**KF50 centering ring with built-in debris screen**

**Who and why**
- Fitters who maintain forelines on etch, strip and deposition tools. Wafer chips, flakes and dropped screws reach the pump and wreck it.
- The ring replaces the plain one in a clamped joint. It centres the flanges, seals the joint and catches debris.

**Must fit**
- Two ISO 2861 KF50 flanges, 75 mm outside, each with a recess 52.2 mm across and 2.5 mm deep.
- Existing hinged clamps, closed by hand, with the flange faces stopped 3.9 mm apart.
- Nothing may stand outside the flanges once clamped.

**Targets**
- Tube axes in line within 0.5 mm.
- Stops grains of 0.8 mm and larger.
- At least 600 mm² of open area for gas.
- If fully blocked, the screen stays in place with one atmosphere across it, from either side.
- Vacuum to 1e-7 mbar; helium leak below 1e-8 mbar l/s.
- Holds 1.2 bar absolute inside when the line is purged.

**Environment**
- Air, nitrogen, argon and oxygen, with traces of mineral pump oil.
- -10 to 130 °C, baking included.

**Service**
- The seal is changed by hand, without tools.
- The rest is washed, also ultrasonically, and used again. It must shed nothing and trap no air.

**Business**
- 3,000 a year.
- Factory cost aim: €12 each.

---

**What the joint leaves me**

The flanges fix much of the outside. I have two recesses of 52.2 x 2.5 mm, a 3.9 mm gap between the faces, and a 75 mm circle to stay within. What is open is how to seal that gap, what the screen is made of, and how its edge is held.

The hard load is on the screen. Blocked, with one atmosphere across a bore of about 45 mm, it sees 0.1 N/mm² x 1,590 mm² = 160 N, either way. Spread round the rim that is only 1.1 N/mm, but a thin screen carries it by pulling inward on its edge, and that pull is much larger.

**Sealing a 3.9 mm gap**

A soft metal seal would stand the heat, but it needs far more closing force than a hand-closed clamp gives. I use a rubber O-ring round the outside of a metal carrier, whose rib stops the flanges at 3.9 mm.

The gap picks the cord. Of the standard AS568 cords, 3.53 mm is thinner than the rib and would not be squeezed at all, and 6.99 mm would be squeezed by 44%. That leaves 5.33 mm. ISO 2861 puts the root of the seat at 55 mm, so size 330, with 53.34 mm inside, is stretched by 3.1%. The cord thins to 5.26 mm and the squeeze is (5.26 - 3.9) / 5.26 = 26%.

The seat is hollowed to a radius of 2.65 mm, just over half the thinned cord. The rib is 56.3 mm across, so its rims stand 0.65 mm above the root and keep the ring on, yet it rolls over them by hand with 5.5% stretch. The hollow leaves lands 0.2 mm wide at the rims rather than knife edges.

Outside, the rubber is free. Flattened to 3.9 mm it spreads to roughly 68 mm across, inside the 75 mm flanges. An outer support ring would be one more piece, so I check whether purging needs it. At 0.2 bar over the room, the tension in the rubber is 0.02 x 3.9 x 27.5 / 21.7 = 0.1 MPa. That should stretch it by less than the 3.1% it is fitted with. No outer ring.

For the rubber, NBR is short of life at 130 °C and EPDM swells in mineral oil. FKM of 75 Shore A takes both, and is good from -15 to 150 °C.

**Centring**

The carrier has a lip on each side, 52 mm across with +0/-0.1, which leaves 0.2 to 0.3 mm of play in the recess. With both flanges pushed opposite ways, the tubes are 0.3 mm out of line. Each lip is 2.05 mm high, so it clears the recess floor by 0.45 mm and the flanges stop on the rib, not on the lips. The radius at the lip root is 0.1 mm, which just fits the gap round a centred lip; a larger one would run under the edge of the recess and could hold the flange off the rib. A flange pushed fully aside needs a broken edge on its recess to clear even this.

**Cloth or holes**

A perforated sheet is the tidy choice: one piece, no loose ends. At the limits of the brief, 0.8 mm holes and 600 mm², it needs about 1,190 holes and is 38% open. Stock sheet with holes this fine is usually less open, so I would have 3.6 million holes a year cut to order. Woven cloth comes with its openings already made, and at €12 a ring that decides it.

I take an opening of 0.71 mm with 0.355 mm wire, a standard cloth to ISO 9044. It is (0.71 / 1.065)² = 44% open, which gives 707 mm² over a 45 mm bore. A 0.5 mm wire would be stronger but leaves 548 mm², too little.

**Holding the edge of the cloth**

The simplest place for the cloth is on the end of a lip. But it is 0.71 mm thick and the recess floor is 0.45 mm away, so I would have to shorten the lip that centres the flange. Inside the bore there is room.

There, a snap ring in a groove would stop the disc falling out, but it barely grips the wires. I estimate the blocked cloth bellies by 0.8 to 1.8 mm. At the smaller sag a wire pulls 0.1 x 22.75² / (4 x 0.8) x 1.065 = 17 N, and could draw out. So I weld the edge.

The lower lip gets a counterbore of 50 mm, 4.4 mm deep, ending in a shoulder. That leaves the lower lip 1 mm thick. The cloth disc is 49.6 mm across, and its 0.2 mm of play all round equals the corner radius, so a centred disc lies flat. It laps the shoulder by 2.05 mm, or 1.85 mm if it sits fully to one side.

Each wire comes up to the shoulder only at every second crossing, 2.13 mm apart, so some ends may not touch it within the lap. A flat retaining ring, 49.6 x 45.5 x 0.5 mm, goes on the other side. It catches those ends, covers the cut wires and gives the electrode a flat track. The knuckles of the cloth act as weld projections. Between them the weave stays open, so no air is trapped.

The upper bore is 45.5 mm, narrowed to 45 mm by a bead of 1 mm radius above the shoulder. The bead makes the edge where the cloth bears obtuse, about 131°, instead of square. The cloth lies almost on the middle plane, so a belly of 1.8 mm either way stays within the 8 mm height.

**Steel, and how it is cut**

Aluminium would turn faster, but stainless cloth cannot be soundly resistance-welded to it. Carrier, cloth and retaining ring are all 304; none of the listed gases calls for a dearer grade. The metal stays bare and passivated, with no glue or plating to give off gas.

Casting the carrier would need a tool, and every face that matters would still be turned. So it is turned from the start. From solid bar, 12 mm of length for each ring is about 0.24 kg of steel for a 29 g part, so I use thick-walled tube, fed through the lathe. One chucking cuts the lower lip, rib, seat, counterbore and shoulder, then parts off. A step collet then holds the ring without pinching it oval while the upper lip and its bore are finished. The ends of the lips are broken by 0.2 mm.

The retaining ring is laser-cut from sheet. A blanking die of, say, €3,000 would add €1 to each ring in the first year. The cloth is bought as blanked discs and the O-ring as a stock size.

**Putting it together**

The washed carrier lies counterbore up. The cloth drops onto the shoulder and the retaining ring onto the cloth. Opposite points are tacked, then the rim is welded all round. The welded unit is passivated and washed. The O-ring goes on last, away from weld heat and acid.

**Check against the brief**

The fit is met in size: lips of 52 mm at most in 52.2 mm, a stop of 3.9 mm, and about 68 mm across when clamped. Closing the clamp by hand, also with a flange pushed aside, is to be tested. Alignment is met at 0.3 mm of play, provided the two chuckings and the run-out of the flanges themselves add less than 0.2 mm. Grains of 0.8 mm are stopped at the nominal 0.71 mm opening; incoming cloth must be checked for wider ones. Open area is met at 707 mm².

The blocked screen is to be tested. A wire sees 17 N over 0.099 mm², about 170 MPa, and I estimate one welded knuckle at 28 N, so samples get a push test both ways. Leak rate, vacuum and the 1.2 bar purge are also to be tested. Temperature is met, with the rubber as the limit at -15 and 150 °C. The seal changes by hand, and the welded unit can be washed and is vented through the weave; that it sheds nothing in an ultrasonic bath is to be tested. Cost is not worked out; tube stock, standard cloth, a stock O-ring and a washer without a die serve it.

I accept some weak spots. A hard gust may leave the cloth slightly dished, so the line should still be vented slowly. Finer grains pass. One point stays open: a thin flake 0.8 to 1 mm wide can slip through the 1 mm diagonal of an opening. The buyer must say whether the 0.8 mm limit covers flakes too; if so, the opening must come down to 0.56 mm, with wire, open area and weld worked out afresh. A torn screen means a new welded unit. Direct plasma would eat the FKM, so the ring belongs in the foreline.

design.py (build123d, millimetres) builds the pieces and their assembly, and ends with product, the parts list, where each made piece names the folder of its shop programs. Its other words: joins: how the copies of a body hold; order: each copy with the way it comes from, and how far; part_of: the larger machine; yearly: how many are made in a year; spec: the ratings, loads, sizes and flows of such a product.

FILE: design.py
"""KF50 centering ring with a woven screen and an FKM O-ring."""

from math import sqrt

from build123d import *


# Carrier
LIP_D = 52  # ISO 2861 KF50: enters the flange's recess of 52.2 x 2.5
LIP_TOL = 0.1  # +0/-0.1 on the diameter
HEIGHT = 8
MIDDLE = HEIGHT / 2
RIB_T = 3.9  # ISO 2861: the stop between the two flange faces
RIB_D = 56.3
EDGE_BREAK = 0.2
LIP_ROOT_R = 0.1  # runs out inside the flange's recess
SEAT_D = 55  # ISO 2861 KF50: root of the O-ring's seat
SEAT_R = 2.65  # hollowed to the cord

# Stepped bore: the screen goes in flat through the lower lip, onto a shoulder with a beaded edge
MOUTH_D = 45.5  # in the upper lip
BORE_D = 45  # clear, at the bead
BEAD_R = 1
BEAD_H = 2 * sqrt(BEAD_R ** 2 - (BEAD_R - (MOUTH_D - BORE_D) / 2) ** 2)
SHOULDER_Z = 0.4  # from the middle plane
COUNTERBORE_D = 50
COUNTERBORE_DEPTH = MIDDLE + SHOULDER_Z
CORNER_R = 0.2

# O-ring AS568-330; its cord thins as it is stretched onto the seat
ORING_ID = 53.34
CORD = 5.33
FITTED_CORD = CORD * sqrt((ORING_ID + CORD) / (SEAT_D + CORD))

# Screen: plain-woven wire cloth to ISO 9044, 24 mesh, 44% open
SCREEN_D = COUNTERBORE_D - 2 * CORNER_R
OPENING = 0.71  # rated to stop grains of 0.8 and larger
CLOTH_WIRE = 0.355
PITCH = OPENING + CLOTH_WIRE
ROWS = int(SCREEN_D / 2 / PITCH)  # wires on each side of the axis
CLOTH_T = 2 * CLOTH_WIRE
SCREEN_Z = SHOULDER_Z - CLOTH_T / 2
WEAVE_ANGLE = -25

# Retaining ring: a flat washer that covers the cut wire ends and takes the electrode
RING_T = 0.5
RING_Z = SHOULDER_Z - CLOTH_T - RING_T


def make_carrier():
    with BuildPart() as carrier:
        with BuildSketch(Plane.XZ) as section:
            with Locations((MOUTH_D / 2, 0)):
                Rectangle((LIP_D - MOUTH_D) / 2, HEIGHT, align=(Align.MIN, Align.CENTER))  # lips
                Rectangle((RIB_D - MOUTH_D) / 2, RIB_T, align=(Align.MIN, Align.CENTER))  # rib
            lip_roots = section.vertices().group_by(Axis.X)[-2].sort_by(Axis.Y)[1:3]
            fillet(lip_roots, LIP_ROOT_R)
            with Locations((SEAT_D / 2 + SEAT_R, 0)):
                Circle(SEAT_R, mode=Mode.SUBTRACT)  # O-ring seat
            with Locations((BORE_D / 2 + BEAD_R, SHOULDER_Z + BEAD_H / 2)):
                Circle(BEAD_R)  # bead
            corner = (COUNTERBORE_D / 2, SHOULDER_Z)
            with Locations(corner):
                Rectangle(COUNTERBORE_D / 2, COUNTERBORE_DEPTH, align=Align.MAX, mode=Mode.SUBTRACT)  # counterbore
            fillet(section.vertices().sort_by_distance(corner)[0], CORNER_R)
            levels = section.vertices().group_by(Axis.Y)
            chamfer(levels[0] + levels[-1], EDGE_BREAK)
        revolve(axis=Axis.Z)
    return carrier.part


def crimped_wire():
    """A length of wire along X that goes over one and under one."""
    with BuildPart() as wire:
        for crossing in range(-ROWS - 1, ROWS + 1):
            with BuildSketch(Plane.YZ.offset((crossing + 0.5) * PITCH)):
                with Locations((0, (-1) ** crossing * CLOTH_WIRE / 2)):
                    Circle(CLOTH_WIRE / 2)
        loft(ruled=True)  # straight from crossing to crossing
    return wire.part


def make_screen():
    """Half the warp, cut to the disc; four quarter turns of it give all of warp and weft."""
    wire, half_warp = crimped_wire(), []
    for row in range(ROWS):
        with BuildPart() as cut_wire:
            with Locations(Location((0, (row + 0.5) * PITCH, 0), (180 * row, 0, 0))):
                add(wire)
            Cylinder(SCREEN_D / 2, 2 * CLOTH_T, mode=Mode.INTERSECT)
        half_warp.append(cut_wire.solid())
    return Part([turn * strand for turn in PolarLocations(0, 4) for strand in half_warp])


def make_retaining_ring():
    with BuildPart() as ring:
        with BuildSketch():
            Circle(SCREEN_D / 2)
            Circle(MOUTH_D / 2, mode=Mode.SUBTRACT)
        extrude(amount=RING_T)
    return ring.part


def make_o_ring():
    with BuildPart() as o_ring:
        Torus((SEAT_D + FITTED_CORD) / 2, FITTED_CORD / 2)
    return o_ring.part


if __name__ == "__main__":
    assembly = Compound(children=[
        Location((0, 0, MIDDLE)) * make_carrier(),  # Carrier-1
        Location((0, 0, MIDDLE + SCREEN_Z), (0, 0, WEAVE_ANGLE)) * make_screen(),  # Screen-1
        Location((0, 0, MIDDLE + RING_Z)) * make_retaining_ring(),  # Retaining ring-1
        Location((0, 0, MIDDLE)) * make_o_ring(),  # O-ring-1
    ])

product = {
    "name": "KF50 centering ring with screen and FKM O-ring",
    "yearly": 3000,
    "part_of": "vacuum line with KF50 flanges",
    "pieces": {
        "Carrier": {"folder": "carrier", "material": "stainless steel 304", "finish": "stainless"},
        "Retaining ring": {"folder": "retaining_ring", "material": "stainless steel 304", "finish": "stainless"},
        "Screen": {"bought": f"woven wire mesh disc {SCREEN_D}, ISO 9044, opening {OPENING}, wire {CLOTH_WIRE}",
                   "material": "stainless steel 304", "finish": "stainless", "grams": 3},
        "O-ring": {"bought": f"O-ring AS568-330, {ORING_ID} x {CORD}, FKM 75 Shore A",
                   "material": "rubber FKM", "finish": "black rubber", "grams": 7.6},
    },
    # Resistance-welded all round through the ring, the cloth's knuckles as projections: each wire is fast at both ends
    "joins": [["Screen-1", "Carrier-1", "weld"], ["Retaining ring-1", "Screen-1", "weld"]],
    "order": [
        {"put": ["Carrier-1"]},
        {"put": ["Screen-1"], "from": [0, 0, -1], "travel": HEIGHT},
        {"put": ["Retaining ring-1"], "from": [0, 0, -1], "travel": HEIGHT},
        {"put": ["O-ring-1"], "from": [0, 0, 1], "travel": HEIGHT},
    ],
    "spec": {
        "mates": [["Carrier-1", "KF50 ring", [0, 0, MIDDLE + side * RIB_T / 2], [0, 0, side]] for side in (1, -1)],
        "vacuum": ["Carrier-1", "Screen-1", "Retaining ring-1", "O-ring-1"],
        "wetted": ["Carrier-1", "Screen-1", "Retaining ring-1", "O-ring-1"],
        "meets": ["air", "N2", "Ar", "O2"],
        "flows": [{"of": "air", "bar": 1, "in": [0, 0, HEIGHT - 1], "out": [0, 0, 1]}],
        "loads": [{"on": "Screen-1", "newtons": 160, "way": [0, 0, side]} for side in (1, -1)],  # 1 bar on a blinded screen
        "mbar": 1e-8,
        "bake_c": 150,
        "range_c": [-15, 150],
        "size": [65.5, 65.5, HEIGHT],
        "grams": 41,
    },
}
